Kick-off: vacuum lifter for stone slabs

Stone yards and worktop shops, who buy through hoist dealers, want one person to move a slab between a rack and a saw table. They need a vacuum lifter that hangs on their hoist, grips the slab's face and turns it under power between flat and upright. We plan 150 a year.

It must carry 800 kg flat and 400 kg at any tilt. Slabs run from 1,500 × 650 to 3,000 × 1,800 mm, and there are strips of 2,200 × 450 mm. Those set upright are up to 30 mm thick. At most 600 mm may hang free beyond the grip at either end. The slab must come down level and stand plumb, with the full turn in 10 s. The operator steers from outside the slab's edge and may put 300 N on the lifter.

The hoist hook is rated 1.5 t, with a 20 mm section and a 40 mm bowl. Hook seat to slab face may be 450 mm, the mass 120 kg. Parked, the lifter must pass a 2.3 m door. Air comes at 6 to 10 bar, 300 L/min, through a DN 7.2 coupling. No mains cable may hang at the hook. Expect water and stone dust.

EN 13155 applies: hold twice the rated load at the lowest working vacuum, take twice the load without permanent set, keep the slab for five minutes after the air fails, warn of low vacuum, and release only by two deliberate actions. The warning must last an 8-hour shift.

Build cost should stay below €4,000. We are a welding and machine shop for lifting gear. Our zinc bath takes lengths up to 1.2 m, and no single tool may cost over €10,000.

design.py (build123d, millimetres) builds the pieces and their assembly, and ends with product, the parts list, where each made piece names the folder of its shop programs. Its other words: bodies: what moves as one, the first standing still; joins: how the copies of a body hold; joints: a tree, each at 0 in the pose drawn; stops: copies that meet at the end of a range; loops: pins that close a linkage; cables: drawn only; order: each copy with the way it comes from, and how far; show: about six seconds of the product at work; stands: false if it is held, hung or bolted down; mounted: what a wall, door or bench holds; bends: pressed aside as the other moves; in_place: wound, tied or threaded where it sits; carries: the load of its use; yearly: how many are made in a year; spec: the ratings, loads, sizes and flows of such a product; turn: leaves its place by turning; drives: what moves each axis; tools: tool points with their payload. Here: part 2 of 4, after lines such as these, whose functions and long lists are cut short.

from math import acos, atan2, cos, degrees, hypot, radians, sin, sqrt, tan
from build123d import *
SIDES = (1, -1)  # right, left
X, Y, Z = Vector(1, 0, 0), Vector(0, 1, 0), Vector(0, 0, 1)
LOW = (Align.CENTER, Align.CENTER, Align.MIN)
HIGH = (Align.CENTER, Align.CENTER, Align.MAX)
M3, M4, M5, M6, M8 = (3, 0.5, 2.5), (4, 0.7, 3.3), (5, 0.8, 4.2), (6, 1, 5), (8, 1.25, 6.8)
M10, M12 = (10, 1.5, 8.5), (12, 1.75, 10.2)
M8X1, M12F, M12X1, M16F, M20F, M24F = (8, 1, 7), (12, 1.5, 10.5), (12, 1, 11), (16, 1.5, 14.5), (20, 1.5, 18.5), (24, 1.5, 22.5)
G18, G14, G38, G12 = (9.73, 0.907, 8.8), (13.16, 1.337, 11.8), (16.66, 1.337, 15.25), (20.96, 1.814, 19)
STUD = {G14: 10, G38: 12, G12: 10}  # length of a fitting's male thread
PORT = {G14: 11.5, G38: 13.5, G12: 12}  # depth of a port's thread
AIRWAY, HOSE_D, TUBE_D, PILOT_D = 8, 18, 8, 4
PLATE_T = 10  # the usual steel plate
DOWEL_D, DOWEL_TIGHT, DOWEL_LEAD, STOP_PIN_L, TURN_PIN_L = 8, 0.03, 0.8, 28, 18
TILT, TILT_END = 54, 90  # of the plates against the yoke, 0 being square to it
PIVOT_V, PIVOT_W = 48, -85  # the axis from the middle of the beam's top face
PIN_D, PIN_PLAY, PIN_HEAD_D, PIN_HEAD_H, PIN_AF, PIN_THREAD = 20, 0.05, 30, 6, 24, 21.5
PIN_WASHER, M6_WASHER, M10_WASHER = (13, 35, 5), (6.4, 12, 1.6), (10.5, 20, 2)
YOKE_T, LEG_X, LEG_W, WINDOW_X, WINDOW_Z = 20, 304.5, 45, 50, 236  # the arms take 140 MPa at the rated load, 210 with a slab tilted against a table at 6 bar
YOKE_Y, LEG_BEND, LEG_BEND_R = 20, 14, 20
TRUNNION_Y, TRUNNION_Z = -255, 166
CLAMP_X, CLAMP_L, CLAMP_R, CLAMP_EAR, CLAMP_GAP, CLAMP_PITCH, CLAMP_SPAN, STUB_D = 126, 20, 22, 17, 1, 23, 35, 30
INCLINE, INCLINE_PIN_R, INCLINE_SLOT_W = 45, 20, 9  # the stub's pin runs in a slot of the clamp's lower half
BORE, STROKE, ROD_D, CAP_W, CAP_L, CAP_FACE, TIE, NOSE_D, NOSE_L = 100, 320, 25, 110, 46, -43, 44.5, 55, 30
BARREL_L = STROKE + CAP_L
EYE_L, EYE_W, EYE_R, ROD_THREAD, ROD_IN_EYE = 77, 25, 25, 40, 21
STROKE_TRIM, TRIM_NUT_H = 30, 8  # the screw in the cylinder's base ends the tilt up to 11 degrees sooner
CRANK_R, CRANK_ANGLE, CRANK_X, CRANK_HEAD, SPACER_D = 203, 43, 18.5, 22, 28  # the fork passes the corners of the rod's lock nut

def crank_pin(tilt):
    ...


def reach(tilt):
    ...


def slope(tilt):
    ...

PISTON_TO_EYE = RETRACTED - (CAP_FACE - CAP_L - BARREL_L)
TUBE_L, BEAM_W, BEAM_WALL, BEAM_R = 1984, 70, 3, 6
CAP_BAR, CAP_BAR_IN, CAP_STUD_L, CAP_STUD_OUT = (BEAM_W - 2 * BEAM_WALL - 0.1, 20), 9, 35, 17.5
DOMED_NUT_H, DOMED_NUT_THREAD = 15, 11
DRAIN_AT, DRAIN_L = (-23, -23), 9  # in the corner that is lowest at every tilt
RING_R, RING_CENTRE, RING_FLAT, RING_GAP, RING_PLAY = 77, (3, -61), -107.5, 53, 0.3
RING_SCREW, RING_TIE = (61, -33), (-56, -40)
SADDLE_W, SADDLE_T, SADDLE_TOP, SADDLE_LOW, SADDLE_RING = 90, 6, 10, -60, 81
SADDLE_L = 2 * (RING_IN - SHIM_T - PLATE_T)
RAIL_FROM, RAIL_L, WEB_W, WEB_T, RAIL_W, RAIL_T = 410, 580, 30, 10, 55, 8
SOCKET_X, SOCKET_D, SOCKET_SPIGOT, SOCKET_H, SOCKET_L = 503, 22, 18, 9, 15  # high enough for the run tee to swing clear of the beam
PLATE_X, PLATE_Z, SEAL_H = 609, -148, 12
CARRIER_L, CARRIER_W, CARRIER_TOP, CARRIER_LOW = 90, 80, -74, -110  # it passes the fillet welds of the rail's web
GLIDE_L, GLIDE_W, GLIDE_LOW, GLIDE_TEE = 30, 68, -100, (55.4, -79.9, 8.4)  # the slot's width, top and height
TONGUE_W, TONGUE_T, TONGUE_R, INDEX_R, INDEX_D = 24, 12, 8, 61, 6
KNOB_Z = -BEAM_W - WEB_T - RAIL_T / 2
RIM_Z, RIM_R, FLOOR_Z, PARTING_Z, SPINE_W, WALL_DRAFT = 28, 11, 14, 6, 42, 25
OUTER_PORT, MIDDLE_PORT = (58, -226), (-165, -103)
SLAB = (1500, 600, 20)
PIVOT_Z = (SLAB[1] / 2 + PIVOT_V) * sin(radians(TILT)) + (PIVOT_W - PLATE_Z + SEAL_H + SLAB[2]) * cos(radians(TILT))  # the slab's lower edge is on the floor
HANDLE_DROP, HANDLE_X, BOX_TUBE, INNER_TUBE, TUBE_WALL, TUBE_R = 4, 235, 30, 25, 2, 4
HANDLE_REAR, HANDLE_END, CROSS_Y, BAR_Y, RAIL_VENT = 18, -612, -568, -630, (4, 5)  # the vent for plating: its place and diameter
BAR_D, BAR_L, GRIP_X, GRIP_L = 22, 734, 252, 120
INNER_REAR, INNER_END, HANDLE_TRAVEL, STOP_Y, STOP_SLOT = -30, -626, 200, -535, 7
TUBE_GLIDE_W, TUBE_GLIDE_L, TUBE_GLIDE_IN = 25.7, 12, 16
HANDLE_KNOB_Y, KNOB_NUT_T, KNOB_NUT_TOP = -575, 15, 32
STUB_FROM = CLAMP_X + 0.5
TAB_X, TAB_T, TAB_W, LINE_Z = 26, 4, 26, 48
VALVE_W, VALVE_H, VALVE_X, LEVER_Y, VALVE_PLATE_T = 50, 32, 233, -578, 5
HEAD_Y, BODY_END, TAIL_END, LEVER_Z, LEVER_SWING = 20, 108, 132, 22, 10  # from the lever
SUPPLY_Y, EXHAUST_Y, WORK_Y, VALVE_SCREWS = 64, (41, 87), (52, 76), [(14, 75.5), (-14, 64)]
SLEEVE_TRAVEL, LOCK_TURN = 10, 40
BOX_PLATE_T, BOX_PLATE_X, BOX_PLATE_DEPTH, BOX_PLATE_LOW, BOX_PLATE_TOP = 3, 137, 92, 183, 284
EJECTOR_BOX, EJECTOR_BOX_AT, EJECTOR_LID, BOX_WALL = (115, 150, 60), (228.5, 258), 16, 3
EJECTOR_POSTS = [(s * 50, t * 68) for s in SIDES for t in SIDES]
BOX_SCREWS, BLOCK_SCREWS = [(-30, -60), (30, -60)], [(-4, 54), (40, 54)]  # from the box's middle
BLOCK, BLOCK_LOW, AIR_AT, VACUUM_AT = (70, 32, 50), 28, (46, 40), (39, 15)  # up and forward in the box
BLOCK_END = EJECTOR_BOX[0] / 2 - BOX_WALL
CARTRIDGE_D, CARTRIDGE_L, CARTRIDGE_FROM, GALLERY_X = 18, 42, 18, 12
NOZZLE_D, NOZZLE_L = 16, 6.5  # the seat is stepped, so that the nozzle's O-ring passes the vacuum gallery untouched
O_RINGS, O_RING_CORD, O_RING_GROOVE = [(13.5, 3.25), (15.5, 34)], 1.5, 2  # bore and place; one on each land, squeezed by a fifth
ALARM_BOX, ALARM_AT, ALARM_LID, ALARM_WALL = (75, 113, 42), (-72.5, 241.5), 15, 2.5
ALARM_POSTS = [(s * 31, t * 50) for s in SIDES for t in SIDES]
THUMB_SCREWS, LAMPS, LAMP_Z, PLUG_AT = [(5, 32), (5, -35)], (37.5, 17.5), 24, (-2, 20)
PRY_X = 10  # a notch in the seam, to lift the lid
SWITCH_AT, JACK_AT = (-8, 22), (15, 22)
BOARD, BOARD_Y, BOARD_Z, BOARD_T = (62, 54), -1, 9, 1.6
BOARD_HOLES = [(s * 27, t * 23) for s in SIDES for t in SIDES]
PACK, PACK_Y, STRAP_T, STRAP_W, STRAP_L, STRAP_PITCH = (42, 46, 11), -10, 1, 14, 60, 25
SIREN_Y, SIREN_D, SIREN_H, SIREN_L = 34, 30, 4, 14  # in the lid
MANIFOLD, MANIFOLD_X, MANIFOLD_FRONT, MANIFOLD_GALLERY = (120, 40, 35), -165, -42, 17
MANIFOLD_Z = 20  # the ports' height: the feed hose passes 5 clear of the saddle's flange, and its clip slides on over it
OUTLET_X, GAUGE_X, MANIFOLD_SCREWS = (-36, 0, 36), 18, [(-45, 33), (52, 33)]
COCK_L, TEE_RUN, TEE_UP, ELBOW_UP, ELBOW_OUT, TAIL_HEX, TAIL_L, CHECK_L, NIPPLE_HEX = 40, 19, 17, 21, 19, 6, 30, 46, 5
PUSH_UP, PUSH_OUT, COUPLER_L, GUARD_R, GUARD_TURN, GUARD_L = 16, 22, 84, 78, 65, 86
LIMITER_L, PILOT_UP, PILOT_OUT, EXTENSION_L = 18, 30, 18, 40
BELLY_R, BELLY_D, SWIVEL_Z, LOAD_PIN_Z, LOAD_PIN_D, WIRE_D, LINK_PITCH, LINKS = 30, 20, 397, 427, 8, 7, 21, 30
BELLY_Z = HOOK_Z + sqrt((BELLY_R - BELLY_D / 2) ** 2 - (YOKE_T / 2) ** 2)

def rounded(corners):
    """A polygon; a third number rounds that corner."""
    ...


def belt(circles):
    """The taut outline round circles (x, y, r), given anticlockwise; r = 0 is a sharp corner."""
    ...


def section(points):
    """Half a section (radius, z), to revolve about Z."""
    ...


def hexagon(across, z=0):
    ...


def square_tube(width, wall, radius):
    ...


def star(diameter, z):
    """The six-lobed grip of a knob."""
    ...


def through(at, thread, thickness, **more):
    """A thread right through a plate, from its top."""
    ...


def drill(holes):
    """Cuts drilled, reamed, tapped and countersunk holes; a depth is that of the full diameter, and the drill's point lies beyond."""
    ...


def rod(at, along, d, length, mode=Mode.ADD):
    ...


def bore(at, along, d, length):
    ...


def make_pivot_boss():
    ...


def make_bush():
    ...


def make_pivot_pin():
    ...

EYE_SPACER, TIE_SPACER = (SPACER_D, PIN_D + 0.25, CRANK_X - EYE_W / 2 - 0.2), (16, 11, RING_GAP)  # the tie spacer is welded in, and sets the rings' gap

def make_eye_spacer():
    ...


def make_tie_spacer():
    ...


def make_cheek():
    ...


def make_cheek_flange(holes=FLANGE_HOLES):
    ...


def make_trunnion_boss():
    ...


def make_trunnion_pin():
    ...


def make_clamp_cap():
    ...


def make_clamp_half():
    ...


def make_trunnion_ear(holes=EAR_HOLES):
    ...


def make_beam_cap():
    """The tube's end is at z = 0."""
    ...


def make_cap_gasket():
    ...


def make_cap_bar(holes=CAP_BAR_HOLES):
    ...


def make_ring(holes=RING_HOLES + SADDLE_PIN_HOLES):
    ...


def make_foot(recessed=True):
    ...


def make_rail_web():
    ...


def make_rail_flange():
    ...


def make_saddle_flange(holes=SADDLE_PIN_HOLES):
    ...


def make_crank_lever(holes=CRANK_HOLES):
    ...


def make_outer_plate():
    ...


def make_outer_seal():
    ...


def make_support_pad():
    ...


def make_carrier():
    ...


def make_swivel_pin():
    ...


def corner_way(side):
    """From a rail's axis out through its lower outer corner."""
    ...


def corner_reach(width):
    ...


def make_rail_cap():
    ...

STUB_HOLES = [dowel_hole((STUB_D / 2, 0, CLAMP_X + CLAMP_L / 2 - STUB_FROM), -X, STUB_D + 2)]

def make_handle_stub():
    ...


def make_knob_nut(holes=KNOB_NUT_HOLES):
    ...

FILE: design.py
def make_valve_tab():
    with BuildPart() as tab:
        with BuildSketch():
            add(belt([(-TAB_W / 2 + 2, BOX_TUBE / 2, 0), (TAB_W / 2 - 2, BOX_TUBE / 2, 0), (0, LINE_Z, TAB_W / 2 + 1)]))
            with Locations((0, LINE_Z)):
                Circle(8.6, mode=Mode.SUBTRACT)
        extrude(amount=TAB_T)
    return tab.part


VALVE_PLATE_HOLES = [through(p, M4, VALVE_PLATE_T) for p in VALVE_SCREWS]


def make_valve_plate(holes=VALVE_PLATE_HOLES):
    with BuildPart() as plate:
        with BuildSketch():
            with Locations((0, (TAIL_END - HEAD_Y) / 2)):
                RectangleRounded(VALVE_W, TAIL_END + HEAD_Y, 2)
        extrude(amount=VALVE_PLATE_T)
        drill(holes)
    return plate.part


SLOT_ENDS = (STOP_Y + (STOP_SLOT - M6[0]) / 2, STOP_Y + HANDLE_TRAVEL - (STOP_SLOT - M6[0]) / 2)


def make_inner_tube():
    with BuildPart() as tube:
        extrude(Plane.XZ.offset(-INNER_REAR) * square_tube(INNER_TUBE, TUBE_WALL, TUBE_R), INNER_REAR - INNER_END)
        bore((-INNER_TUBE, BAR_Y, 0), X, BAR_D, 2 * INNER_TUBE)
        with BuildSketch(Plane.XY.offset(-INNER_TUBE / 2)):
            with Locations((0, sum(SLOT_ENDS) / 2)):
                SlotCenterToCenter(SLOT_ENDS[1] - SLOT_ENDS[0], STOP_SLOT, rotation=90)
        extrude(amount=TUBE_WALL, mode=Mode.SUBTRACT)
    return tube.part


def make_handlebar():
    with BuildPart() as bar:
        with BuildSketch(Plane.YZ):
            Circle(BAR_D / 2)
            Circle(BAR_D / 2 - TUBE_WALL, mode=Mode.SUBTRACT)
        extrude(amount=BAR_L / 2, both=True)
    return bar.part


# ---------------------------------------------------------------- bought: screws, nuts, washers

HEX_AF = {3: 5.5, 4: 7, 5: 8, 6: 10, 8: 13, 10: 16, 12: 18, 16: 24, 20: 30}
CAP_HEAD = {3: (5.5, 2.5), 4: (7, 3), 5: (8.5, 4), 6: (10, 5), 8: (13, 6), 10: (16, 8)}  # head, key


def shank(d, length, head):
    tip = min(0.6, 0.12 * d)
    return section([(0, -length), (d / 2 - tip, -length), (d / 2, tip - length), *head])


def make_cap_screw(d, length, height=None):
    (head, key), height = CAP_HEAD[d], height or d
    with BuildPart() as screw:
        revolve(shank(d, length, [(d / 2, 0), (head / 2, 0), (head / 2, height - 0.1 * d), (head / 2 - 0.1 * d, height), (0, height)]), Axis.Z)
        extrude(hexagon(key, 0.45 * height), d, mode=Mode.SUBTRACT)
    return screw.part


def make_hex_bolt(d, length, height):
    with BuildPart() as bolt:
        revolve(shank(d, length, [(d / 2, 0), (0, 0)]), Axis.Z)
        extrude(hexagon(HEX_AF[d]), height)
    return bolt.part


def make_countersunk_screw(d, length):
    with BuildPart() as screw:
        revolve(shank(d, length, [(d / 2, -0.62 * d), (1.12 * d, 0), (0, 0)]), Axis.Z)
        extrude(hexagon(5, -3.5), d, mode=Mode.SUBTRACT)
    return screw.part


def make_pan_screw(d, length, head, height):
    with BuildPart() as screw:
        revolve(shank(d, length, [(d / 2, 0), (head / 2, 0), (head / 2, height, height / 2), (0, height)]), Axis.Z)
        with Locations(*[Location((0, 0, height), (0, 0, a)) for a in (0, 90)]):
            Box(head / 2, d / 5, height / 2, align=HIGH, mode=Mode.SUBTRACT)
    return screw.part


def make_nut(d, height, collar=0, across=None):
    across = across or HEX_AF[d]
    with BuildPart() as nut:
        extrude(hexagon(across), height)
        if collar:
            with Locations((0, 0, height)):
                Cone(0.47 * across, 0.4 * across, collar, align=LOW)
        bore((0, 0, 0), Z, d, height + collar)
    return nut.part


def make_domed_nut():
    with BuildPart() as nut:
        extrude(hexagon(HEX_AF[8]), 6.5)
        revolve(section([(0, 0), (6.25, 0), (6.25, DOMED_NUT_H, 6), (0, DOMED_NUT_H)]), Axis.Z)
        bore((0, 0, 0), Z, M8[0], DOMED_NUT_THREAD)
    return nut.part


def make_cap_stud():
    with BuildPart() as screw:
        revolve(shank(M8[0], CAP_STUD_L, [(M8[0] / 2, 0), (0, 0)]), Axis.Z)
        extrude(hexagon(4), -4, mode=Mode.SUBTRACT)
    return screw.part


def make_washer(inside, outside, thickness):
    with BuildPart() as washer:
        Cylinder(outside / 2, thickness, align=LOW)
        bore((0, 0, 0), Z, inside, thickness)
    return washer.part


def make_dowel(length):
    with BuildPart() as dowel:
        Cylinder(DOWEL_D / 2, length, align=LOW)
        chamfer(dowel.edges().filter_by(GeomType.CIRCLE), DOWEL_LEAD)
    return dowel.part


def make_spring_pin(d, length):
    with BuildPart() as pin:
        Cylinder(d / 2 + 0.04, length, align=LOW)
        chamfer(pin.edges().filter_by(GeomType.CIRCLE), 0.7)
        bore((0, 0, 0), Z, d - 3, length)
        Box(d, 0.5, length, align=(Align.MIN, Align.CENTER, Align.MIN), mode=Mode.SUBTRACT)
    return pin.part


def make_o_ring(inside):
    with BuildPart() as ring:
        Torus((inside + O_RING_CORD) / 2, O_RING_CORD / 2)
    return ring.part


def make_tube_glide():
    """Its ribs are drawn as they lie in the tube."""
    inside = INNER_TUBE - 2 * TUBE_WALL
    with BuildPart() as glide:
        with BuildSketch():
            RectangleRounded(TUBE_GLIDE_W, TUBE_GLIDE_W, TUBE_R)
        extrude(amount=TUBE_GLIDE_L)
        chamfer(glide.edges().group_by(Axis.Z)[-1], 1)
        Box(inside - 3, inside - 3, TUBE_GLIDE_IN, align=HIGH)
        with BuildSketch(*[Plane.XY.offset(-z) for z in range(4, TUBE_GLIDE_IN, 5)]):
            RectangleRounded(inside + 0.08, inside + 0.08, TUBE_R - TUBE_WALL)
        extrude(amount=1.5)
    return glide.part


WELD_NUT_H, THUMB_L, KNOB_STUDS = 5, 12, (35, 30)


def make_weld_nut():
    with BuildPart() as nut:
        extrude(hexagon(11), WELD_NUT_H)
        rod((0, 0, 0), -Z, 7.9, 0.8)
        bore((0, 0, -1), Z, M6[0], WELD_NUT_H + 1)
    return nut.part


def make_thumb_screw():
    with BuildPart() as screw:
        revolve(shank(4, THUMB_L, [(2, 0), (8, 0, 0.5), (8, 4, 0.5), (0, 4)]), Axis.Z)
    return screw.part


def make_star_knob(stud):
    with BuildPart() as knob:
        revolve(shank(8, stud, [(4, 0), (9, 0), (10.5, 13), (0, 13)]), Axis.Z)
        extrude(star(44, 13), 13)
        fillet(knob.faces().sort_by(Axis.Z)[-1].edges(), 2)
    return knob.part


PLUNGER_PULL, PLUNGER_TIP = 7, -TONGUE_T - 6


def make_plunger_body():
    with BuildPart() as body:
        extrude(hexagon(17), 5)
        rod((0, 0, 0), -Z, M12F[0], TONGUE_T - 1)
        bore((0, 0, -TONGUE_T), Z, INDEX_D + 0.1, TONGUE_T + 5)
        bore((0, 0, -8), Z, 8.6, PLUNGER_PULL + 2)
    return body.part


def make_plunger_knob():
    r = INDEX_D / 2
    with BuildPart() as knob:
        revolve(section([(0, PLUNGER_TIP), (r - 0.6, PLUNGER_TIP), (r, PLUNGER_TIP + 0.6), (r, -8), (4.2, -8), (4.2, -6), (r, -6), (r, 5), (9, 5), (10, 18),
                         (0, 18)]), Axis.Z)
        extrude(star(41, 18), 12)
        fillet(knob.faces().sort_by(Axis.Z)[-1].edges(), 2)
    return knob.part


def make_grip():
    ribs = [p for z in range(12, 108, 6) for p in ((14.5, z), (15.2, z + 1), (15.2, z + 4), (14.5, z + 5))]
    depth = BAR_L / 2 - GRIP_X
    with BuildPart() as grip:
        revolve(section([(BAR_D / 2 - 0.2, 0), (24, 0, 1.5), (24, 4, 1.5), (14.5, 7), *ribs, (16, 110), (16, GRIP_L, 3), (0, GRIP_L), (0, depth),
                         (BAR_D / 2 - 0.2, depth)]), Axis.Z)
    return grip.part


TIE_T, TIE_W, SLUNG_HOSE, SLUNG_TUBE, HOSE_OFF, CORD_D = 1.3, 4.8, (-5, -24.5), (10, -19.5), 40, 4.5


def make_tie(loop, lock, head=6):
    """A cable tie, taut round circles (x, y, r)."""
    with BuildPart() as tie:
        extrude(belt([(x, y, r + TIE_T) for x, y, r in loop]), TIE_W / 2, both=True)
        with Locations(lock):
            Box(head, head, 6)
        extrude(belt(loop), TIE_W, both=True, mode=Mode.SUBTRACT)
    return tie.part


def make_rail_tie():
    c = BOX_TUBE / 2 - TUBE_R
    return make_tie([(c, c, TUBE_R), (-c, c, TUBE_R), (-c, -c, TUBE_R), (*SLUNG_HOSE, HOSE_D / 2 + 0.2), (*SLUNG_TUBE, TUBE_D / 2 + 0.2), (c, -c, TUBE_R)],
                    (12, -26))


def make_hose_tie():
    return make_tie([(0, 0, TIE_SPACER[0] / 2), (HOSE_OFF, 0, HOSE_D / 2 + 0.2)], (HOSE_OFF + HOSE_D / 2 + 3, 0))


def make_pair_tie(d):
    return make_tie([(s * d / 2, 0, d / 2) for s in SIDES], (0, d / 2 + 1.5), 3)


def make_hose_clip():
    with BuildPart() as clip:
        Cylinder(HOSE_D / 2 + 0.8, 9)
        with Locations((HOSE_D / 2 + 3.5, 0, 0)):
            Box(7, 13, 9)
        bore((0, 0, -9), Z, HOSE_D, 18)
    return clip.part


# ---------------------------------------------------------------- bought: cylinder

def cap_outline():
    with BuildSketch() as sketch:
        RectangleRounded(CAP_W, CAP_W, 10)
    return sketch.sketch


def make_cylinder_cap(front):
    """Its outer face is at z = 0 and its port on +X."""
    with BuildPart() as cap:
        extrude(cap_outline(), -CAP_L)
        for turn in (0, 90, 180):
            extrude(Rot(0, 0, turn) * Plane.XZ.offset(-CAP_W / 2) * Pos(0, -CAP_L / 2) * rounded([(-28, -14, 3), (28, -14, 3), (28, 14, 3), (-28, 14, 3)]), 9,
                    mode=Mode.SUBTRACT)
        if front:
            rod((0, 0, 0), Z, NOSE_D, NOSE_L)
            bore((0, 0, -CAP_L), Z, ROD_D + 0.1, CAP_L + NOSE_L)
        else:
            with Locations(*[(0, s * (CAP_W / 2 - 12), 0) for s in SIDES]):
                Box(46, 24, 7, align=HIGH, mode=Mode.SUBTRACT)
            with BuildSketch():
                with GridLocations(54, 0, 2, 1):
                    Rectangle(8, CAP_W)
            extrude(amount=18, taper=8)
            bore((0, 0, 0), -Z, M16F[0], CAP_L)
        for s in SIDES:
            for t in SIDES:
                bore((s * TIE, t * TIE, 0), -Z, M10[0] if front else M10[0] + 0.5, CAP_L)
        bore((CAP_W / 2, 0, -CAP_L / 2), -X, G12[0], PORT[G12])
        bore((CAP_W / 2, 0, -CAP_L / 2), -X, AIRWAY, 28)
        bore((CAP_W / 2 - 22, 0, -CAP_L), Z, AIRWAY - 1, CAP_L / 2 + 2)
    return cap.part


def make_barrel():
    quarter = [(55, 0), (49, 30), (53.5, 32, 1), (53.5, 53.5, 9), (32, 53.5, 1), (30, 49)]
    outline = [(x * c - y * s, x * s + y * c, *r) for c, s in ((1, 0), (0, 1), (-1, 0), (0, -1)) for x, y, *r in quarter]
    with BuildPart() as barrel:
        extrude(rounded(outline), BARREL_L)
        bore((0, 0, 0), Z, BORE, BARREL_L)
        with GridLocations(2 * TIE, 2 * TIE, 2, 2):
            Hole(M10[0] / 2 + 0.25)
    return barrel.part


TIE_ROD_IN = 18
TIE_ROD_L = CAP_L + BARREL_L + TIE_ROD_IN


def make_tie_rod():
    with BuildPart() as tie_rod:
        revolve(shank(M10[0], TIE_ROD_L, [(M10[0] / 2, 0), (0, 0)]), Axis.Z)
        extrude(hexagon(14), 12)
        bore((0, 0, 2), Z, M10[0] - 1.5, 10)
    return tie_rod.part


TRIM_OUT = TRIM_NUT_H + STROKE_TRIM


def make_stroke_screw():
    with BuildPart() as screw:
        rod((0, 0, -CAP_L), Z, M16F[0], CAP_L + TRIM_OUT)
        chamfer(screw.edges().filter_by(GeomType.CIRCLE), 1)
        extrude(hexagon(8, TRIM_OUT), -8, mode=Mode.SUBTRACT)
    return screw.part


ROD_TIP = PISTON_TO_EYE - EYE_L + ROD_IN_EYE


def make_piston_rod():
    r, thread = ROD_D / 2, ROD_TIP - ROD_THREAD
    with BuildPart() as piston:
        revolve(section([(0, 0), (BORE / 2 - 0.05, 0), (BORE / 2 - 0.05, CAP_L), (r, CAP_L), (r, thread), (M20F[0] / 2, thread), (M20F[0] / 2, ROD_TIP),
                         (0, ROD_TIP)]), Axis.Z)
    return piston.part


def make_rod_eye():
    with BuildPart() as eye:
        revolve(section([(0, 0), (13.5, 0), (13.5, 42), (8, EYE_L - 22), (0, EYE_L - 22)]), Axis.Z)
        extrude(hexagon(30), 12)
        rod((0, -9, EYE_L), Y, 2 * EYE_R, 18)
        rod((0, -EYE_W / 2, EYE_L), Y, SPACER_D, EYE_W)
        bore((0, -EYE_W / 2, EYE_L), Y, PIN_D, EYE_W)
        bore((0, 0, 0), Z, M20F[0], 33)
    return eye.part


# ---------------------------------------------------------------- bought: fittings; the shoulder is at z = 0, the male thread below it

def stud(thread, across, height):
    extrude(hexagon(across), height)
    rod((0, 0, 0), -Z, thread[0], STUD[thread])


def port(at, along, thread):
    bore(at, along, thread[0], PORT[thread])


def make_tail(thread):
    barbs = [p for z in (11, 17, 23) for p in ((6, z), (6.7, z), (6, z + 5))]
    with BuildPart() as tail:
        stud(thread, 17 if thread == G14 else 20, TAIL_HEX)
        revolve(section([(0, TAIL_HEX), (6, TAIL_HEX), *barbs, (5.5, TAIL_L), (0, TAIL_L)]), Axis.Z)
        bore((0, 0, TAIL_L), -Z, AIRWAY + 1, TAIL_L + STUD[thread])
    return tail.part


def make_nipple(thread):
    with BuildPart() as nipple:
        stud(thread, 19, NIPPLE_HEX)
        rod((0, 0, NIPPLE_HEX), Z, G38[0], STUD[G38])
        bore((0, 0, -STUD[thread]), Z, AIRWAY, 40)
    return nipple.part


def make_branch_tee():
    with BuildPart() as tee:
        stud(G14, 15, 5)
        rod((0, 0, 0), Z, 13, TEE_UP)
        rod((-TEE_RUN, 0, TEE_UP), X, 17.5, 2 * TEE_RUN)
        for s in SIDES:
            port((s * TEE_RUN, 0, TEE_UP), -s * X, G14)
        bore((-TEE_RUN, 0, TEE_UP), X, AIRWAY + 1, 2 * TEE_RUN)
        bore((0, 0, TEE_UP), -Z, AIRWAY, TEE_UP + STUD[G14])
    return tee.part


def make_run_tee():
    with BuildPart() as tee:
        stud(G14, 15, 5)
        rod((0, 0, 0), Z, 14, TEE_RUN + 4)
        rod((0, 0, 2 * TEE_RUN), -Z, 17.5, TEE_RUN - 4)
        rod((0, 0, TEE_RUN - 3), X, 12.5, 9)
        rod((ELBOW_OUT + 4, 0, TEE_RUN - 3), -X, 17.5, 14)
        port((0, 0, 2 * TEE_RUN), -Z, G14)
        port((ELBOW_OUT + 4, 0, TEE_RUN - 3), -X, G14)
        bore((0, 0, -STUD[G14]), Z, AIRWAY, 50)
        bore((0, 0, TEE_RUN - 3), X, AIRWAY - 1, ELBOW_OUT)
    return tee.part


def make_street_elbow():
    with BuildPart() as elbow:
        stud(G14, 15, 5)
        rod((0, 0, 0), Z, 13.5, ELBOW_UP)
        rod((-8, 0, ELBOW_UP), X, 17.5, ELBOW_OUT + 8)
        port((ELBOW_OUT, 0, ELBOW_UP), -X, G14)
        bore((-5, 0, ELBOW_UP), X, AIRWAY + 1, ELBOW_OUT)
        bore((0, 0, ELBOW_UP), -Z, AIRWAY, ELBOW_UP + STUD[G14])
    return elbow.part


def push_elbow(thread, across, post, height):
    """For 8 mm tube."""
    stud(thread, across, 5)
    rod((0, 0, 0), Z, post, height)
    rod((-7, 0, PUSH_UP), X, 13.5, PUSH_OUT + 7)
    bore((PUSH_OUT, 0, PUSH_UP), -X, TUBE_D, 13)
    bore((-4, 0, PUSH_UP), X, 6, PUSH_OUT)
    bore((0, 0, PUSH_UP), -Z, 5.5, PUSH_UP + STUD[thread])


def make_push_elbow():
    with BuildPart() as elbow:
        push_elbow(G14, 15, 12, PUSH_UP)
    return elbow.part


def make_flow_regulator():
    """Its check valve opens only while the other line has pressure: the lower spigot gives this line's pilot air, the upper takes the other's."""
    with BuildPart() as regulator:
        for z in (PUSH_UP, PILOT_UP):
            rod((0, 0, z), -Y, 9, PILOT_OUT)
        push_elbow(G12, 22, 20, PILOT_UP + 6)
        rod((0, 0, PILOT_UP), Z, 10, 10)
        for z in (PUSH_UP, PILOT_UP):
            bore((0, -PILOT_OUT, z), Y, PILOT_D, 10)
            bore((0, 0, z), -Y, 2.5, PILOT_OUT)
    return regulator.part


def make_pressure_limiter():
    with BuildPart() as limiter:
        stud(G14, 17, LIMITER_L)
        port((0, 0, LIMITER_L), -Z, G14)
        bore((0, 0, -STUD[G14]), Z, 6, LIMITER_L + STUD[G14])
    return limiter.part


def make_extension():
    with BuildPart() as extension:
        stud(G14, 17, EXTENSION_L)
        port((0, 0, EXTENSION_L), -Z, G14)
        bore((0, 0, -STUD[G14]), Z, AIRWAY, EXTENSION_L + STUD[G14])
    return extension.part


def coils(r, start, end, pitch):
    return [p for z in range(start, end, pitch) for p in ((r - 0.6, z), (r, z + pitch / 2))]


def make_check_fitting():
    with BuildPart() as fitting:
        stud(G14, 17, 7)
        extrude(hexagon(15, 8), 7)
        revolve(section([(0, 0), (6.5, 0), (6.5, 18), *coils(5.6, 18, GUARD_L, 4), (5, GUARD_L), (0, GUARD_L)]), Axis.Z)
        bore((0, 0, GUARD_L), -Z, TUBE_D + 0.2, GUARD_L - 12)
        bore((0, 0, -STUD[G14]), Z, 6, 30)
    return fitting.part


def make_throttle():
    with BuildPart() as throttle:
        stud(G14, 15, 5)
        revolve(section([(0, 5), (6.5, 5), (6.5, 12), (7.5, 12), (7.5, 19), (3, 19), (3, 22), (0, 22)]), Axis.Z)
        bore((0, 0, -STUD[G14]), Z, 6, 21)
        bore((-8, 0, 8.5), X, 3, 16)
    return throttle.part


def make_silencer():
    with BuildPart() as silencer:
        stud(G12, 24, 4)
        revolve(section([(0, 4), (10.5, 4), (9, 26, 3), (0, 26)]), Axis.Z)
        bore((0, 0, -STUD[G12]), Z, 13, 32)
        with Locations(*[(0, 0, z) for z in (9, 13, 17)]):
            Box(30, 7, 1.5, mode=Mode.SUBTRACT)
    return silencer.part


def make_socket_plug(thread, length, key):
    with BuildPart() as plug:
        rod((0, 0, 0), -Z, thread[0], length)
        extrude(hexagon(key, 2 - length), length, mode=Mode.SUBTRACT)
    return plug.part


def make_quick_plug():
    with BuildPart() as plug:
        stud(G14, 17, 7)
        revolve(section([(0, 7), (6, 7), (6, 16), (4.8, 17), (4.8, 19), (6, 20), (6, 23), (5, 23), (5, 30), (0, 30)]), Axis.Z)
        bore((0, 0, 30), -Z, 7.2, 30 + STUD[G14])
    return plug.part


GUARD_END = Vector(-GUARD_R * (1 - cos(radians(GUARD_TURN))), 0, COUPLER_L + GUARD_R * sin(radians(GUARD_TURN)))
GUARD_WAY = Vector(-sin(radians(GUARD_TURN)), 0, cos(radians(GUARD_TURN)))


def make_quick_coupler():
    """With the spring guard of the coiled hose."""
    bend = Axis((-GUARD_R, 0, COUPLER_L), -Y)
    with BuildPart() as coupler:
        revolve(section([(6.05, 9), (10, 9), (11.5, 11), (11.5, 20), (10.5, 21), (11.5, 22), (11.5, 32), (10, 33), (10, 66), (8, 68), (8, COUPLER_L),
                         (4, COUPLER_L), (4, 30), (5.05, 30), (5.05, 23.1), (6.05, 23.1)]), Axis.Z)
        extrude(hexagon(20, 38), 22)
        bore((0, 0, 30), Z, 8, 40)
        with BuildSketch(Plane.XY.offset(COUPLER_L)):
            Circle(7)
            Circle(5.1, mode=Mode.SUBTRACT)
        revolve(axis=bend, revolution_arc=GUARD_TURN)
        with BuildSketch(*[Plane(Pos(bend.position) * Rot(0, -a, 0) * Pos(GUARD_R, 0, 0)) for a in range(2, GUARD_TURN, 3)]):
            Circle(7.6)
            Circle(6, mode=Mode.SUBTRACT)
        extrude(amount=1, both=True)
    return coupler.part


def make_inline_body(length, diameter):
    """A brass check valve or filter, G3/8 at both ends."""
    r = diameter / 2
    with BuildPart() as body:
        revolve(section([(0, 7), (r - 4, 7), (r, 10), (r, length - 10), (r - 4, length - 7), (0, length - 7)]), Axis.Z)
        extrude(Rot(0, 0, 30) * hexagon(23), length)
        with PolarLocations(r + 4, 4, 45):
            Box(10, 20, length, align=LOW, mode=Mode.SUBTRACT)
        port((0, 0, 0), Z, G38)
        port((0, 0, length), -Z, G38)
        bore((0, 0, 0), Z, 10, length)
        bore((0, 0, 16), Z, diameter - 12, length - 32)
    return body.part


COCK_STEM, COCK_AF, BALL_D = 17, 20, 13


def make_cock():
    """The stem stands along +X."""
    with BuildPart() as cock:
        rod((0, 0, 0), -Z, G14[0], STUD[G14])
        rod((0, 0, 0), Z, 17, 6)
        extrude(Pos(0, 0, 6) * Rot(0, 0, 30) * hexagon(COCK_AF), COCK_L - 6)
        rod((COCK_AF / 2, 0, COCK_STEM + 5.5), X, 2, 2.5)
        port((0, 0, COCK_L), -Z, G14)
        bore((0, 0, -STUD[G14]), Z, 7, COCK_L + STUD[G14])
        bore((-BALL_D / 2, 0, COCK_STEM), X, BALL_D + 0.1, BALL_D + 0.1)
        bore((0, 0, COCK_STEM), X, 6.1, COCK_AF)
    return cock.part


def make_cock_lever():
    top = COCK_AF / 2 + 0.2
    with BuildPart() as lever:
        rod((-BALL_D / 2 + 0.05, 0, COCK_STEM), X, BALL_D, BALL_D)
        rod((0, 0, COCK_STEM), X, 6, top + 1)
        rod((top, 0, COCK_STEM), X, 16, 5)
        with Locations((top, 0, COCK_STEM + 8)):
            Box(14, 5, 29, align=(Align.MIN, Align.CENTER, Align.CENTER))
        with BuildSketch(Plane.YZ.offset(top)):
            SlotArc(Edge.make_circle(5.5, start_angle=90, end_angle=180).moved(Pos(0, COCK_STEM)), 2.05)
        extrude(amount=2.8, mode=Mode.SUBTRACT)
        bore((0, 0, 0), Z, 7, COCK_L)
    return lever.part


SPOOL_D, SPOOL_L, LOCK_PIN_Z = 22, 72, 58


def make_slide_valve():
    """Vacuum enters at the male end; the sleeve bridges the two rows of holes, or vents the plates' row."""
    r = SPOOL_D / 2
    with BuildPart() as valve:
        stud(G38, 24, 6)
        rod((0, 0, 0), Z, SPOOL_D, SPOOL_L)
        extrude(hexagon(24, 62.2), SPOOL_L - 62.2)
        port((0, 0, SPOOL_L), -Z, G38)
        bore((0, 0, -STUD[G38]), Z, 10, 39)
        bore((0, 0, 38), Z, 10, SPOOL_L - 38)
        for z in (24, 41.5):
            bore((0, -r, z), Y, 6, SPOOL_D)
        half = degrees(atan2(1.5, r - 1.5))
        revolve(Rot(0, 0, -half) * section([(r - 1.7, LOCK_PIN_Z - 1.55), (r + 1, LOCK_PIN_Z - 1.55), (r + 1, LOCK_PIN_Z + 1.55),
                                            (r - 1.7, LOCK_PIN_Z + 1.55)]), Axis.Z, LOCK_TURN + 2 * half, mode=Mode.SUBTRACT)
        with Locations(Rot(0, 0, LOCK_TURN) * Pos(r - 1.7, 0, LOCK_PIN_Z)):
            Box(3, 3.1, SLEEVE_TRAVEL + 1.55, align=(Align.MIN, Align.CENTER, Align.MAX), mode=Mode.SUBTRACT)
    return valve.part


def make_valve_sleeve():
    r = SPOOL_D / 2 + 0.05
    ribs = [p for z in (20, 24, 28, 32, 36) for p in ((19.5, z), (18, z + 0.5), (18, z + 1.5), (19.5, z + 2))]
    with BuildPart() as sleeve:
        revolve(section([(r, 16), (17.5, 16), (19.5, 18), *ribs, (19.5, 48), (16, 48), (16, 50), (17.5, 50), (17.5, 52), (14, 52), (14, 47.5), (r, 47.5),
                         (r, 45), (14, 45), (14, 20.5), (r, 20.5)]), Axis.Z)
    return sleeve.part


def make_lock_ring():
    r = SPOOL_D / 2 + 0.05
    with BuildPart() as ring:
        revolve(section([(16.05, 48.1), (19, 48.1), (19, 60.5), (17.5, 62), (r, 62), (r, 56), (17.55, 56), (17.55, 49.9), (16.05, 49.9)]), Axis.Z)
        rod((r - 1.5, 0, LOCK_PIN_Z), X, 3, 3)
        bore((0, -21, 54), Y, 3, 42)
    return ring.part


def valve_block(start, end):
    with Locations((0, start, 0)):
        Box(VALVE_W, end - start, VALVE_H, align=(Align.CENTER, Align.MIN, Align.MIN))


VALVE_PORTS = [(1, SUPPLY_Y), *[(1, y) for y in EXHAUST_Y], *[(-1, y) for y in WORK_Y]]
VALVE_SEAT = VALVE_H - 1.5
END_SCREWS, END_TAP = [(s * 19, VALVE_H / 2 + t * 9) for s in SIDES for t in SIDES], 11


def end_screw_holes(y, along, length):
    for x, z in END_SCREWS:
        bore((x, y, z), along, 3.4, length)
        bore((x, y, z), along, 6, 3)


def make_tilt_valve():
    with BuildPart() as valve:
        valve_block(HEAD_Y, BODY_END)
        for side, y in VALVE_PORTS:
            bore((side * VALVE_W / 2, y, VALVE_H / 2), -side * X, G14[0], PORT[G14])
            bore((side * VALVE_W / 2, y, VALVE_H / 2), -side * X, 6, 18)
        for p in VALVE_SCREWS:
            bore((*p, 0), Z, 4.3, VALVE_H)
            bore((*p, VALVE_SEAT), Z, 8, 2)
        for x, z in END_SCREWS:
            bore((x, HEAD_Y, z), Y, M3[0], END_TAP)
            bore((x, BODY_END, z), -Y, M3[0], END_TAP)
    return valve.part


def make_tilt_valve_cap():
    with BuildPart() as cap:
        valve_block(BODY_END, TAIL_END)
        fillet(cap.edges().filter_by(Axis.Y), 2)
        end_screw_holes(TAIL_END, -Y, TAIL_END - BODY_END)
    return cap.part


def make_tilt_valve_head():
    with BuildPart() as head:
        valve_block(-HEAD_Y, HEAD_Y)
        fillet(head.edges().filter_by(Axis.Y), 2)
        end_screw_holes(-HEAD_Y, Y, 2 * HEAD_Y)
        rod((0, 0, VALVE_H), Z, 38, 1)
        rod((0, 0, VALVE_H), Z, 34, 3)
        lean = (VALVE_H + 3 - LEVER_Z) * tan(radians(LEVER_SWING)) + 4 / cos(radians(LEVER_SWING))
        with Locations((0, 0, LEVER_Z - 8)):
            Box(12.2, 2 * lean, VALVE_H, align=LOW, mode=Mode.SUBTRACT)
        bore((-14.1, 0, LEVER_Z), X, 5.05, 28.2)
    return head.part


def make_tilt_lever():
    with BuildPart() as lever:
        revolve(section([(0, LEVER_Z), (4, LEVER_Z), (4, 68), (6, 68), (9, 112), (7.5, 122, 3), (0, 122)]), Axis.Z)
        rod((-6, 0, LEVER_Z), X, 11, 12)
        rod((-14, 0, LEVER_Z), X, 5, 28)
    return lever.part


def make_lever_boot():
    folds = [p for k in range(7) for p in ((19 - 0.27 * k * k, 35 + 4.2 * k), (19 - 0.27 * k * k, 37.2 + 4.2 * k),
                                           (17.2 - 0.27 * (k + 0.6) ** 2, 38.2 + 4.2 * k))]
    with BuildPart() as boot:
        revolve(section([*folds, (5.3, 66), (4, 66), (4, 63), (9.5, 54), (14, 45), (15.5, 35), (16.9, 35), (16.9, 33), (19, 33)]), Axis.Z)
    return boot.part


def make_gauge():
    with BuildPart() as gauge:
        stud(G14, 14, 12)
        revolve(section([(0, 12), (31, 12, 3), (31, 32), (32.5, 32), (32.5, 38, 1), (27.5, 38), (27.5, 37.5), (29, 37.5), (29, 35.5), (28, 35.5), (28, 32),
                         (0, 32)]), Axis.Z)
        bore((0, 0, -STUD[G14]), Z, 3, 16)
        with Locations((0, 0, 32)):
            with PolarLocations(24, 11, -45, 270, endpoint=True):
                Box(6, 1, 0.8, mode=Mode.SUBTRACT)
        with Locations(Location((0, 0, 32), (0, 0, 140))):
            Box(21, 1.5, 2, align=(Align.MIN, Align.CENTER, Align.MIN))
        rod((0, 0, 32), Z, 6, 2.5)
    return gauge.part


def make_gauge_window():
    with BuildPart() as window:
        rod((0, 0, 35.5), Z, 58, 2)
    return window.part


SWITCH_TOP = 70


def make_vacuum_switch():
    with BuildPart() as switch:
        stud(G14, 15, 10)
        extrude(hexagon(22, 12), 10)
        rod((0, 0, 0), Z, 12, 40)
        bore((0, 0, -STUD[G14]), Z, 4, 20)
    return switch.part


def make_switch_boot():
    with BuildPart() as boot:
        revolve(section([(6, 22), (13, 22), (14.5, 30), (14.5, SWITCH_TOP - 4, 5), (4, SWITCH_TOP), (0, SWITCH_TOP), (0, 40), (6, 40)]), Axis.Z)
    return boot.part


def make_cartridge():
    """Drive nozzle, two mixing stages and diffuser in line; the windows in its waist open into the vacuum gallery."""
    r, nozzle = CARTRIDGE_D / 2 - 0.05, NOZZLE_D / 2 - 0.05
    with BuildPart() as cartridge:
        revolve(section([(5, 0), (nozzle - 0.5, 0), (nozzle, 0.5), (nozzle, NOZZLE_L), (6.5, NOZZLE_L), (6.5, 30), (r, 30), (r, CARTRIDGE_L), (3.2, CARTRIDGE_L),
                         (2.2, 27), (5, 27), (5, 24.5), (1.7, 24.5), (1.4, 19), (5, 19), (5, 16.5),
                         (1.1, 16.5), (0.9, 11), (5, 11), (5, 8.5), (0.75, 8.5), (0.6, 5), (4, 3)]), Axis.Z)
        with Locations(*[(0, 0, z) for z in (9.75, 17.75, 25.75)]):
            Box(CARTRIDGE_D, 6, 2.4, mode=Mode.SUBTRACT)
        for inside, z in O_RINGS:
            with BuildSketch(Plane.XY.offset(z)):
                Circle(CARTRIDGE_D)
                Circle(inside / 2 + 0.05, mode=Mode.SUBTRACT)
            extrude(amount=O_RING_GROOVE / 2, both=True, mode=Mode.SUBTRACT)
    return cartridge.part


# ---------------------------------------------------------------- bought: boxes and electrics

def shell(size, depth, wall, posts, post_r):
    """Half an enclosure: floor at z = 0, open toward +Z."""
    with BuildPart() as half:
        with BuildSketch():
            RectangleRounded(size[0], size[1], 6)
        extrude(amount=depth)
        fillet(half.edges().group_by(Axis.Z)[0], 2)
        with BuildSketch(Plane.XY.offset(wall)):
            RectangleRounded(size[0] - 2 * wall, size[1] - 2 * wall, 6 - wall)
            with Locations(*posts):
                Circle(post_r, mode=Mode.SUBTRACT)
        extrude(amount=depth, mode=Mode.SUBTRACT)
    return half.part


LID_SEAT, INSERT_L, POST_THREAD = 8, 11, 8


def make_ejector_box():
    with BuildPart() as box:
        add(shell(EJECTOR_BOX, EJECTOR_BOX[2], BOX_WALL, EJECTOR_POSTS, 6))
        for p in EJECTOR_POSTS:
            bore((*p, EJECTOR_BOX[2]), -Z, M4[0], INSERT_L)
        for p in BOX_SCREWS + BLOCK_SCREWS:
            bore((*p, 0), Z, 5.5, BOX_WALL)
        for p in (AIR_AT, VACUUM_AT):
            bore((BLOCK_END, *p), X, 13.5, BOX_WALL)
        bore((0, -EJECTOR_BOX[1] / 2, 45), Y, 16, BOX_WALL)
    return box.part


def make_box_vent():
    with BuildPart() as vent:
        revolve(section([(6, -8), (7.5, -8), (8.7, -BOX_WALL), (8, -BOX_WALL), (8, 0), (10, 0), (10, 5, 2), (6, 5)]), Axis.Z)
    return vent.part

def make_ejector_lid():
    with BuildPart() as lid:
        add(shell(EJECTOR_BOX, EJECTOR_LID, BOX_WALL, EJECTOR_POSTS, 6))
        for p in EJECTOR_POSTS:
            bore((*p, 0), Z, 4.4, EJECTOR_LID)
            bore((*p, 0), Z, 8.4, EJECTOR_LID - LID_SEAT)
    return lid.part


def make_alarm_box():
    (w, h, depth), wall = ALARM_BOX, ALARM_WALL
    with BuildPart() as box:
        add(shell(ALARM_BOX, depth, wall, ALARM_POSTS, 5))
        for p in ALARM_POSTS:
            bore((*p, depth), -Z, M3[0], INSERT_L)
        for x, y in BOARD_HOLES:
            rod((x, y + BOARD_Y, 0), Z, 7, BOARD_Z)
            bore((x, y + BOARD_Y, BOARD_Z), -Z, M3[0], POST_THREAD - 0.5)
        for p in THUMB_SCREWS:
            rod((*p, 0), Z, 9, INSERT_L + 1.5)
            bore((*p, 0), Z, M4[0], INSERT_L)
        for y in LAMPS:
            bore((w / 2, y, LAMP_Z), -X, 8.2, wall)
        bore((PLUG_AT[0], h / 2, PLUG_AT[1]), -Y, 12.2, wall)
        with Locations((PRY_X, h / 2, depth)):
            Box(5, wall, 2, align=HIGH, mode=Mode.SUBTRACT)
        bore((JACK_AT[0], -h / 2, JACK_AT[1]), Y, 8.2, wall)
        with Locations((SWITCH_AT[0], (wall - h) / 2, SWITCH_AT[1])):
            Box(18.9, wall, 12.7, mode=Mode.SUBTRACT)  # grips the ends of the 19 x 12.7 rocker switch
    return box.part


def make_alarm_lid():
    with BuildPart() as lid:
        add(shell(ALARM_BOX, ALARM_LID, ALARM_WALL, ALARM_POSTS, 5))
        for p in ALARM_POSTS:
            bore((*p, 0), Z, 3.4, ALARM_LID)
            bore((*p, 0), Z, 6.2, ALARM_LID - LID_SEAT)
        for s in SIDES:
            rod((s * STRAP_PITCH, PACK_Y, ALARM_WALL), Z, 7, PACK[2])
            bore((s * STRAP_PITCH, PACK_Y, ALARM_WALL + PACK[2]), -Z, M3[0], POST_THREAD)
            with Locations((0, PACK_Y + s * (PACK[1] / 2 + 1), ALARM_WALL)):
                Box(20, 1.6, 5, align=LOW)
        bore((0, SIREN_Y, 0), Z, M24F[0] + 0.3, ALARM_WALL)
    return lid.part


def make_battery():
    with BuildPart() as pack:
        Box(*PACK, align=LOW)
        fillet(pack.edges().filter_by(Axis.Y), 4.5)
    return pack.part


def pins(places, z, length):
    for x in places:
        rod((x, 0, z), -Z, 1, length)


def make_lamp():
    with BuildPart() as lamp:
        revolve(section([(0, -10), (3.6, -10), (4, -9), (4, 0), (5, 0), (4.5, 3), (3, 3), (3, 1), (2.5, 1), (2.5, 3.5, 2), (0, 3.5)]), Axis.Z)
        pins((-1.3, 1.3), -10, 3)
    return lamp.part


def make_siren():
    with BuildPart() as siren:
        revolve(section([(0, -SIREN_L), (M24F[0] / 2, -SIREN_L), (M24F[0] / 2, 0), (SIREN_D / 2, 0), (SIREN_D / 2, SIREN_H, 1.5), (4, SIREN_H), (4, 2), (10, 2),
                         (10, -3), (0, -3)]), Axis.Z)
        pins((-3, 3), -SIREN_L, 3)
    return siren.part


def make_jack():
    with BuildPart() as jack:
        revolve(section([(0, -9), (3.25, -9), (3.25, -8), (4, -8), (4, 0), (5, 0), (5, 2), (2.85, 2), (2.85, -6), (1, -6), (1, 0), (0, 0)]), Axis.Z)
        pins((-2.5, 2.5), -9, 4)
    return jack.part


def make_rocker():
    with BuildPart() as switch:
        Box(19, 12.7, 11, align=HIGH)
        Box(21, 15, 2, align=LOW)
        extrude(Plane.XZ * rounded([(-8, 2), (8, 2), (8, 5), (0, 3), (-8, 3)]), 5, both=True)
        pins((-3.5, 3.5), -11, 6)
    return switch.part


SENSOR_PLUG_LOW, SENSOR_SEAT, SENSOR_PLUG_TOP = 6, 14, 34  # the plug's floor tightens on the socket's end face, IEC 61076-2-101


def make_sensor_socket():
    with BuildPart() as socket:
        extrude(hexagon(15), 5)
        rod((0, 0, -9), Z, M12X1[0], 9 + SENSOR_SEAT)
        pins((-2.5, 2.5), -9, 3)
    return socket.part


def make_sensor_plug():
    with BuildPart() as plug:
        revolve(section([(6, SENSOR_PLUG_LOW), (7.3, SENSOR_PLUG_LOW), (7.3, 18), (6, 19), (6, 27), (4, SENSOR_PLUG_TOP), (0, SENSOR_PLUG_TOP),
                         (0, SENSOR_SEAT), (6, SENSOR_SEAT)]), Axis.Z)
    return plug.part


# ---------------------------------------------------------------- the hoist's hook and chain, and the load

def make_hook():
    with BuildPart() as hook:
        with BuildLine(Plane.YZ) as back:
            belly = CenterArc((0, BELLY_Z), BELLY_R, 180, 180)
            Spline(belly @ 1, (17, BELLY_Z + 30), (0, SWIVEL_Z - 11), tangents=((0, 1), (-0.75, 0.66)))
        with BuildSketch(Plane(origin=(0, -BELLY_R, BELLY_Z))):
            Circle(BELLY_D / 2)
        sweep(path=back.line)
        with Locations((0, -BELLY_R, BELLY_Z)):
            Cone(BELLY_D / 2, 4, 14, align=LOW)
        revolve(section([(0, SWIVEL_Z - 23), (13, SWIVEL_Z - 21, 5), (13, SWIVEL_Z - 0.3), (6, SWIVEL_Z - 0.3), (6, SWIVEL_Z + 6), (9.5, SWIVEL_Z + 6),
                         (9.5, SWIVEL_Z + 11), (0, SWIVEL_Z + 11)]), Axis.Z)
    return hook.part


def make_hook_latch():
    with BuildPart() as latch:
        extrude(Plane.YZ * rounded([(-13, SWIVEL_Z - 4), (-15, SWIVEL_Z - 4), (-27.5, BELLY_Z + 14), (-25, BELLY_Z + 14), (-13, SWIVEL_Z - 12)]), 6, both=True)
    return latch.part


def make_clevis():
    with BuildPart() as clevis:
        revolve(section([(6.05, SWIVEL_Z), (13, SWIVEL_Z), (13, SWIVEL_Z + 15), (0, SWIVEL_Z + 15), (0, SWIVEL_Z + 11.3), (9.8, SWIVEL_Z + 11.3),
                         (9.8, SWIVEL_Z + 5.95), (6.05, SWIVEL_Z + 5.95)]), Axis.Z)
        for s in SIDES:
            extrude(Plane.XZ.offset(s * 4.2) * belt([(-7, SWIVEL_Z + 13, 0), (7, SWIVEL_Z + 13, 0), (0, LOAD_PIN_Z, 10.5)]), s * 9)
        bore((0, -14, LOAD_PIN_Z), Y, LOAD_PIN_D - 0.04, 28)
    return clevis.part


def make_load_pin():
    with BuildPart() as pin:
        rod((0, -13, LOAD_PIN_Z), Y, LOAD_PIN_D, 26)
    return pin.part


def make_chain():
    inside = LINK_PITCH - 0.3
    with BuildPart() as link:
        with BuildSketch(Plane.XZ, mode=Mode.PRIVATE) as line:
            SlotOverall(inside + WIRE_D, 9.2 + WIRE_D, rotation=90)
        with BuildSketch(Plane(origin=((9.2 + WIRE_D) / 2, 0, 0))):
            Circle(WIRE_D / 2)
        sweep(path=line.sketch.wire())
    with BuildPart() as chain:
        with Locations(*[Location((0, 0, LOAD_PIN_Z - LOAD_PIN_D / 2 + inside / 2 + k * LINK_PITCH), (0, 0, 90 * (k % 2))) for k in range(LINKS)]):
            add(link.part)
    return chain.part


def make_slab():
    with BuildPart() as slab:
        Box(*SLAB, align=HIGH)
    return slab.part


# ---------------------------------------------------------------- places

def at(frame, origin, z=Z, x=None):
    return frame * Plane(origin, x_dir=x, z_dir=z).location


def across(frame, side, x, thickness=PLATE_T):
    """The place of a plate that stands square to X, its inner face at x."""
    return at(frame, (x if side > 0 else -x - thickness, 0, 0), X, Y)


def up(frame, z):
    return frame * Pos(0, 0, z)


def point(frame, p=(0, 0, 0)):
    return [round(v, 3) for v in (frame * Pos(*p)).position]


def way(frame, v=Z):
    return [round(c, 6) for c in (frame * Pos(*v)).position - frame.position]


FRAME = Pos(0, 0, PIVOT_Z)
BEAM = FRAME * Rot(TILT, 0, 0) * Pos(0, -PIVOT_V, -PIVOT_W)
TRUNNION = FRAME * Pos(0, TRUNNION_Y, TRUNNION_Z)
CYLINDER = TRUNNION * Rot(slope(TILT), 0, 0)
HANDLE = TRUNNION * Rot(HANDLE_DROP, 0, 0)
CRANK = FRAME * Pos(0, *crank_pin(TILT))
YOKE = FRAME * Pos(0, YOKE_Y, 0)
LEGS = FRAME * Rot(-LEG_BEND, 0, 0)
YOKE_FACE = at(YOKE, (0, -YOKE_T / 2, 0), -Y, X)

CAPS = [at(CYLINDER, (0, CAP_FACE, 0), Y, X), at(CYLINDER, (0, CAP_FACE - 2 * CAP_L - BARREL_L, 0), -Y, X)]
CYLINDER_PORTS = [at(cap, (CAP_W / 2, 0, -CAP_L / 2), X, mouth) for cap, mouth in zip(CAPS, (0.3 * Y - Z, -0.15 * Y - Z))]
EYE = at(CYLINDER, (0, reach(TILT) - EYE_L, 0), Y, Z)
PIVOT_PINS = [at(FRAME, (s * (LEG_X + RING_GAP / 2 + PLATE_T), 0, 0), -s * X, way(BEAM, Y)) for s in SIDES]
CRANK_PIN = at(CRANK, (-CRANK_X - PLATE_T, 0, 0), X)
PIN_WASHERS, CRANK_SEAT = [up(p, RING_GAP + 2 * PLATE_T) for p in PIVOT_PINS], up(CRANK_PIN, 2 * (CRANK_X + PLATE_T))
CLAMPS = [at(TRUNNION, (s * CLAMP_X, 0, 0), s * X, s * Y) for s in SIDES]
CLAMP_BOLTS = [TRUNNION * Pos(s * (CLAMP_X + CLAMP_L / 2), t * CLAMP_PITCH, CLAMP_EAR) for s in SIDES for t in SIDES]

FEET = [BEAM * Pos(s * LEG_X, 0, RING_FLAT - PLATE_T) for s in SIDES]
RAILS = [at(BEAM, (s * RAIL_FROM, 0, -BEAM_W - WEB_T - RAIL_T), Z, s * X) for s in SIDES]
MOUTHS = [at(BEAM, (s * TUBE_L / 2, 0, -BEAM_W / 2), s * X, Y) for s in SIDES]
END_CAPS = [MOUTHS[0], MOUTHS[1] * Rot(0, 0, -90)]
CARRIERS = [BEAM * Pos(s * PLATE_X, 0, 0) for s in SIDES]
PLATES, MIDDLE_PLATE = [up(c, PLATE_Z) for c in CARRIERS], up(BEAM, PLATE_Z)
CARRIER_KNOBS = [at(c, (0, RAIL_W / 2 + KNOB_STUDS[0], KNOB_Z), Y, Z) for c in CARRIERS]
PLUNGERS = [c * Pos(0, -INDEX_R, CARRIER_LOW + TONGUE_T) for c in CARRIERS]
GLIDES = [c * Pos(s * (CARRIER_L + GLIDE_L) / 2, 0, 0) for c in CARRIERS for s in SIDES]
SADDLE_SCREWS = [at(BEAM, (s * SADDLE_L / 2, *RING_SCREW), -s * X) for s in SIDES]
TIE_SCREWS = [at(BEAM, (s * SADDLE_L / 2, *RING_TIE), -s * X, Y) for s in SIDES]

TANK = BEAM * Pos(SOCKET_X, 0, SOCKET_H)
REDUCER = at(TANK, (TEE_RUN, 0, TEE_UP), X, Y)
CHECKS = [up(REDUCER, NIPPLE_HEX + k * (CHECK_L + NIPPLE_HEX)) for k in range(2)]
RUN_TEE = at(TANK, (-TEE_RUN, 0, TEE_UP), -X, Y)
VACUUM_SWITCH = at(RUN_TEE, (ELBOW_OUT + 4, 0, TEE_RUN - 3), X)
MANIFOLD_AT = BEAM * Pos(MANIFOLD_X, MANIFOLD_FRONT, SADDLE_TOP)
GAUGE = MANIFOLD_AT * Pos(GAUGE_X, MANIFOLD_GALLERY, MANIFOLD[2])

EJECTOR = YOKE_FACE * Pos(*EJECTOR_BOX_AT, BOX_PLATE_T)
EXTENSIONS = [at(MANIFOLD_AT, (x, 0, MANIFOLD_Z), -Y, Z) for x in OUTLET_X]  # left, middle and right plate
AIR_COCK = at(EJECTOR, (EJECTOR_BOX[0] / 2, *AIR_AT), X, Y)
ELBOWS = [*[up(e, EXTENSION_L) * Rot(0, 0, turn) for e, turn in zip(EXTENSIONS, (108, 180, 270))], up(RUN_TEE, 2 * TEE_RUN)]
AIR_TEE = up(AIR_COCK, COCK_L)
INLET, LIMITER = at(AIR_TEE, (TEE_RUN, 0, TEE_UP), X, Z), at(AIR_TEE, (-TEE_RUN, 0, TEE_UP), -X, Z)
TILT_FEED = up(LIMITER, LIMITER_L)
CARTRIDGE = at(EJECTOR, (BLOCK_END - CARTRIDGE_FROM, *AIR_AT), -X, Z)

STUBS = [at(TRUNNION * Rot(INCLINE / 2, 0, 0), (s * STUB_FROM, 0, 0), s * X, -Z) for s in SIDES]
STOP_PINS = [at(p, (INCLINE_PIN_R, 0, STUB_HOLES[0]["at"][2]), -X, Z) for p in STUBS]
LINE = HANDLE * Pos(0, CROSS_Y, LINE_Z)
SLIDE_VALVE = at(LINE, (-TAB_X - TAB_T, 0, 0), -X, Y)
VALVE = HANDLE * Pos(VALVE_X, LEVER_Y, BOX_TUBE / 2 + VALVE_PLATE_T)
VALVE_ELBOWS = [at(VALVE, (VALVE_W / 2, SUPPLY_Y, VALVE_H / 2), X, 0.8 * Y - Z),
                *[at(VALVE, (-VALVE_W / 2, y, VALVE_H / 2), -X, Y + k * Z) for y, k in zip(WORK_Y, (1.2, 0.6))]]
CORNERS = [at(HANDLE, (s * HANDLE_X, HANDLE_KNOB_Y, 0), corner_way(s), Y) for s in SIDES]
HANDLE_KNOBS = [up(c, corner_reach(INNER_TUBE) + KNOB_STUDS[1]) for c in CORNERS]
STOP_NUTS = [at(HANDLE, (s * HANDLE_X, STOP_Y, -BOX_TUBE / 2), -Z, Y) for s in SIDES]

SMALL_TAILS = [*[at(e, (ELBOW_OUT, 0, ELBOW_UP), X, Z) for e in ELBOWS], at(MANIFOLD_AT, (-MANIFOLD[0] / 2, MANIFOLD_GALLERY, MANIFOLD_Z), -X, Y),
               at(EJECTOR, (EJECTOR_BOX[0] / 2, *VACUUM_AT), X, Y)]
LARGE_TAILS = [*[p * Pos(*OUTER_PORT, RIM_Z) for p in PLATES], MIDDLE_PLATE * Pos(*MIDDLE_PORT, RIM_Z), up(CHECKS[1], CHECK_L),
               at(LINE, (TAB_X + TAB_T, 0, 0), X, Z), up(SLIDE_VALVE, SPOOL_L) * Rot(0, 0, -90)]
CLIP_AT = 15

ALARM = at(YOKE, (BOX_PLATE_X, *ALARM_AT), -X, -Y)
LID = up(ALARM, ALARM_BOX[2] + ALARM_LID) * Rot(0, 180, 0)
PACK_AT, SIREN = LID * Pos(0, PACK_Y, ALARM_WALL), at(LID, (0, SIREN_Y, 0), -Z, X)
BOARD_AT = ALARM * Pos(0, BOARD_Y, BOARD_Z)
LAMPS_AT = [at(ALARM, (ALARM_BOX[0] / 2, y, LAMP_Z), X, Y) for y in LAMPS]
SOCKET = at(ALARM, (PLUG_AT[0], ALARM_BOX[1] / 2, PLUG_AT[1]), Y, X)
ROCKER, JACK = [at(ALARM, (x, -ALARM_BOX[1] / 2, z), -Y, X) for x, z in (SWITCH_AT, JACK_AT)]
FLIP = Rot(180, 0, 0)

HOSE_TIES = [at(BEAM, (s * (LEG_X + RING_GAP / 2 - 3.5), *RING_TIE), X, Vector(0, -10, 7)) for s in SIDES]
TUBE_TIES = [at(HANDLE, p, heading, x) for p, heading,
             x in (((225, -385, 52), (0.25, 1, 0), Z), ((249, -250, 58), (0.1, 1, 0.15), Z), ((250, -150, 93), (-0.25, 0.8, 0.5), Vector(0, -0.5, 0.8)))]
CORD_TIE = at(BEAM, (443, 80, 45), (0.6, -0.8, 0), Z)
COIL, COIL_R, COIL_PITCH, COIL_SAG, COIL_TURNS = YOKE * Pos(277, -100, 430) * Rot(-9, -16, 0), 52, 108, 30, 6

if __name__ == "__main__":
    pivot_boss, bush, pivot_pin = make_pivot_boss(), make_bush(), make_pivot_pin()
    eye_spacer, tie_spacer, cheek = make_eye_spacer(), make_tie_spacer(), make_cheek()
    cheek_flange, trunnion_boss, trunnion_pin = make_cheek_flange(), make_trunnion_boss(), make_trunnion_pin()
    clamp_half, ear, beam_cap = make_clamp_half(), make_trunnion_ear(), make_beam_cap()
    ring, foot, cap_bar = make_ring(), make_foot(), make_cap_bar()
    gasket, rail_web, rail_flange = make_cap_gasket(), make_rail_web(), make_rail_flange()
    saddle_flange, crank_lever, carrier = make_saddle_flange(), make_crank_lever(), make_carrier()
    swivel_pin, outer_plate, outer_seal = make_swivel_pin(), make_outer_plate(), make_outer_seal()
    pad, rail_cap, stub = make_support_pad(), make_rail_cap(), make_handle_stub()
    knob_nut, tab, inner_tube = make_knob_nut(), make_valve_tab(), make_inner_tube()
    m4x35, m5x16, m6x10 = make_cap_screw(4, 35), make_cap_screw(5, 16), make_cap_screw(6, 10)
    m6x16, m6x45, m8x16 = make_cap_screw(6, 16), make_cap_screw(6, 45), make_cap_screw(8, 16)
    m8x45, foot_screw, m10x25 = make_cap_screw(8, 45), make_cap_screw(10, 20, 6), make_cap_screw(10, 25)
    m10x100, flange_bolt, rail_screw = make_cap_screw(10, 100), make_hex_bolt(10, 25, 6.4), make_countersunk_screw(8, 16)
    m3x30, m3x45, tie_rod = make_cap_screw(3, 30), make_cap_screw(3, 45), make_tie_rod()
    stop_pin, turn_pin, clamp_cap = make_dowel(STOP_PIN_L), make_dowel(TURN_PIN_L), make_clamp_cap()
    washer6, m3x8, m3x16 = make_washer(*M6_WASHER), make_pan_screw(3, 8, 5.6, 2.4), make_pan_screw(3, 16, 5.6, 2.4)
    m4x16, nut5, nut8 = make_pan_screw(4, 16, 8, 3.1), make_nut(5, 4.7, 1.5), make_nut(8, 6.8, 2.7)
    nut10, nut12, washer12 = make_nut(10, 8.4, 3), make_nut(12, 10.8, 3.6), make_washer(*PIN_WASHER)
    weld_nut, thumb_screw, carrier_knob = make_weld_nut(), make_thumb_screw(), make_star_knob(KNOB_STUDS[0])
    handle_knob, plunger, plunger_knob = make_star_knob(KNOB_STUDS[1]), make_plunger_body(), make_plunger_knob()
    grip, rail_tie, lamp = make_grip(), make_rail_tie(), make_lamp()
    small_tail, large_tail, hose_clip = make_tail(G14), make_tail(G38), make_hose_clip()
    tee, elbow, tube_elbow = make_branch_tee(), make_street_elbow(), make_push_elbow()
    regulator, throttle, drain_plug = make_flow_regulator(), make_throttle(), make_socket_plug(G14, DRAIN_L, 7)
    check_valve, extension = make_inline_body(CHECK_L, 33), make_extension()
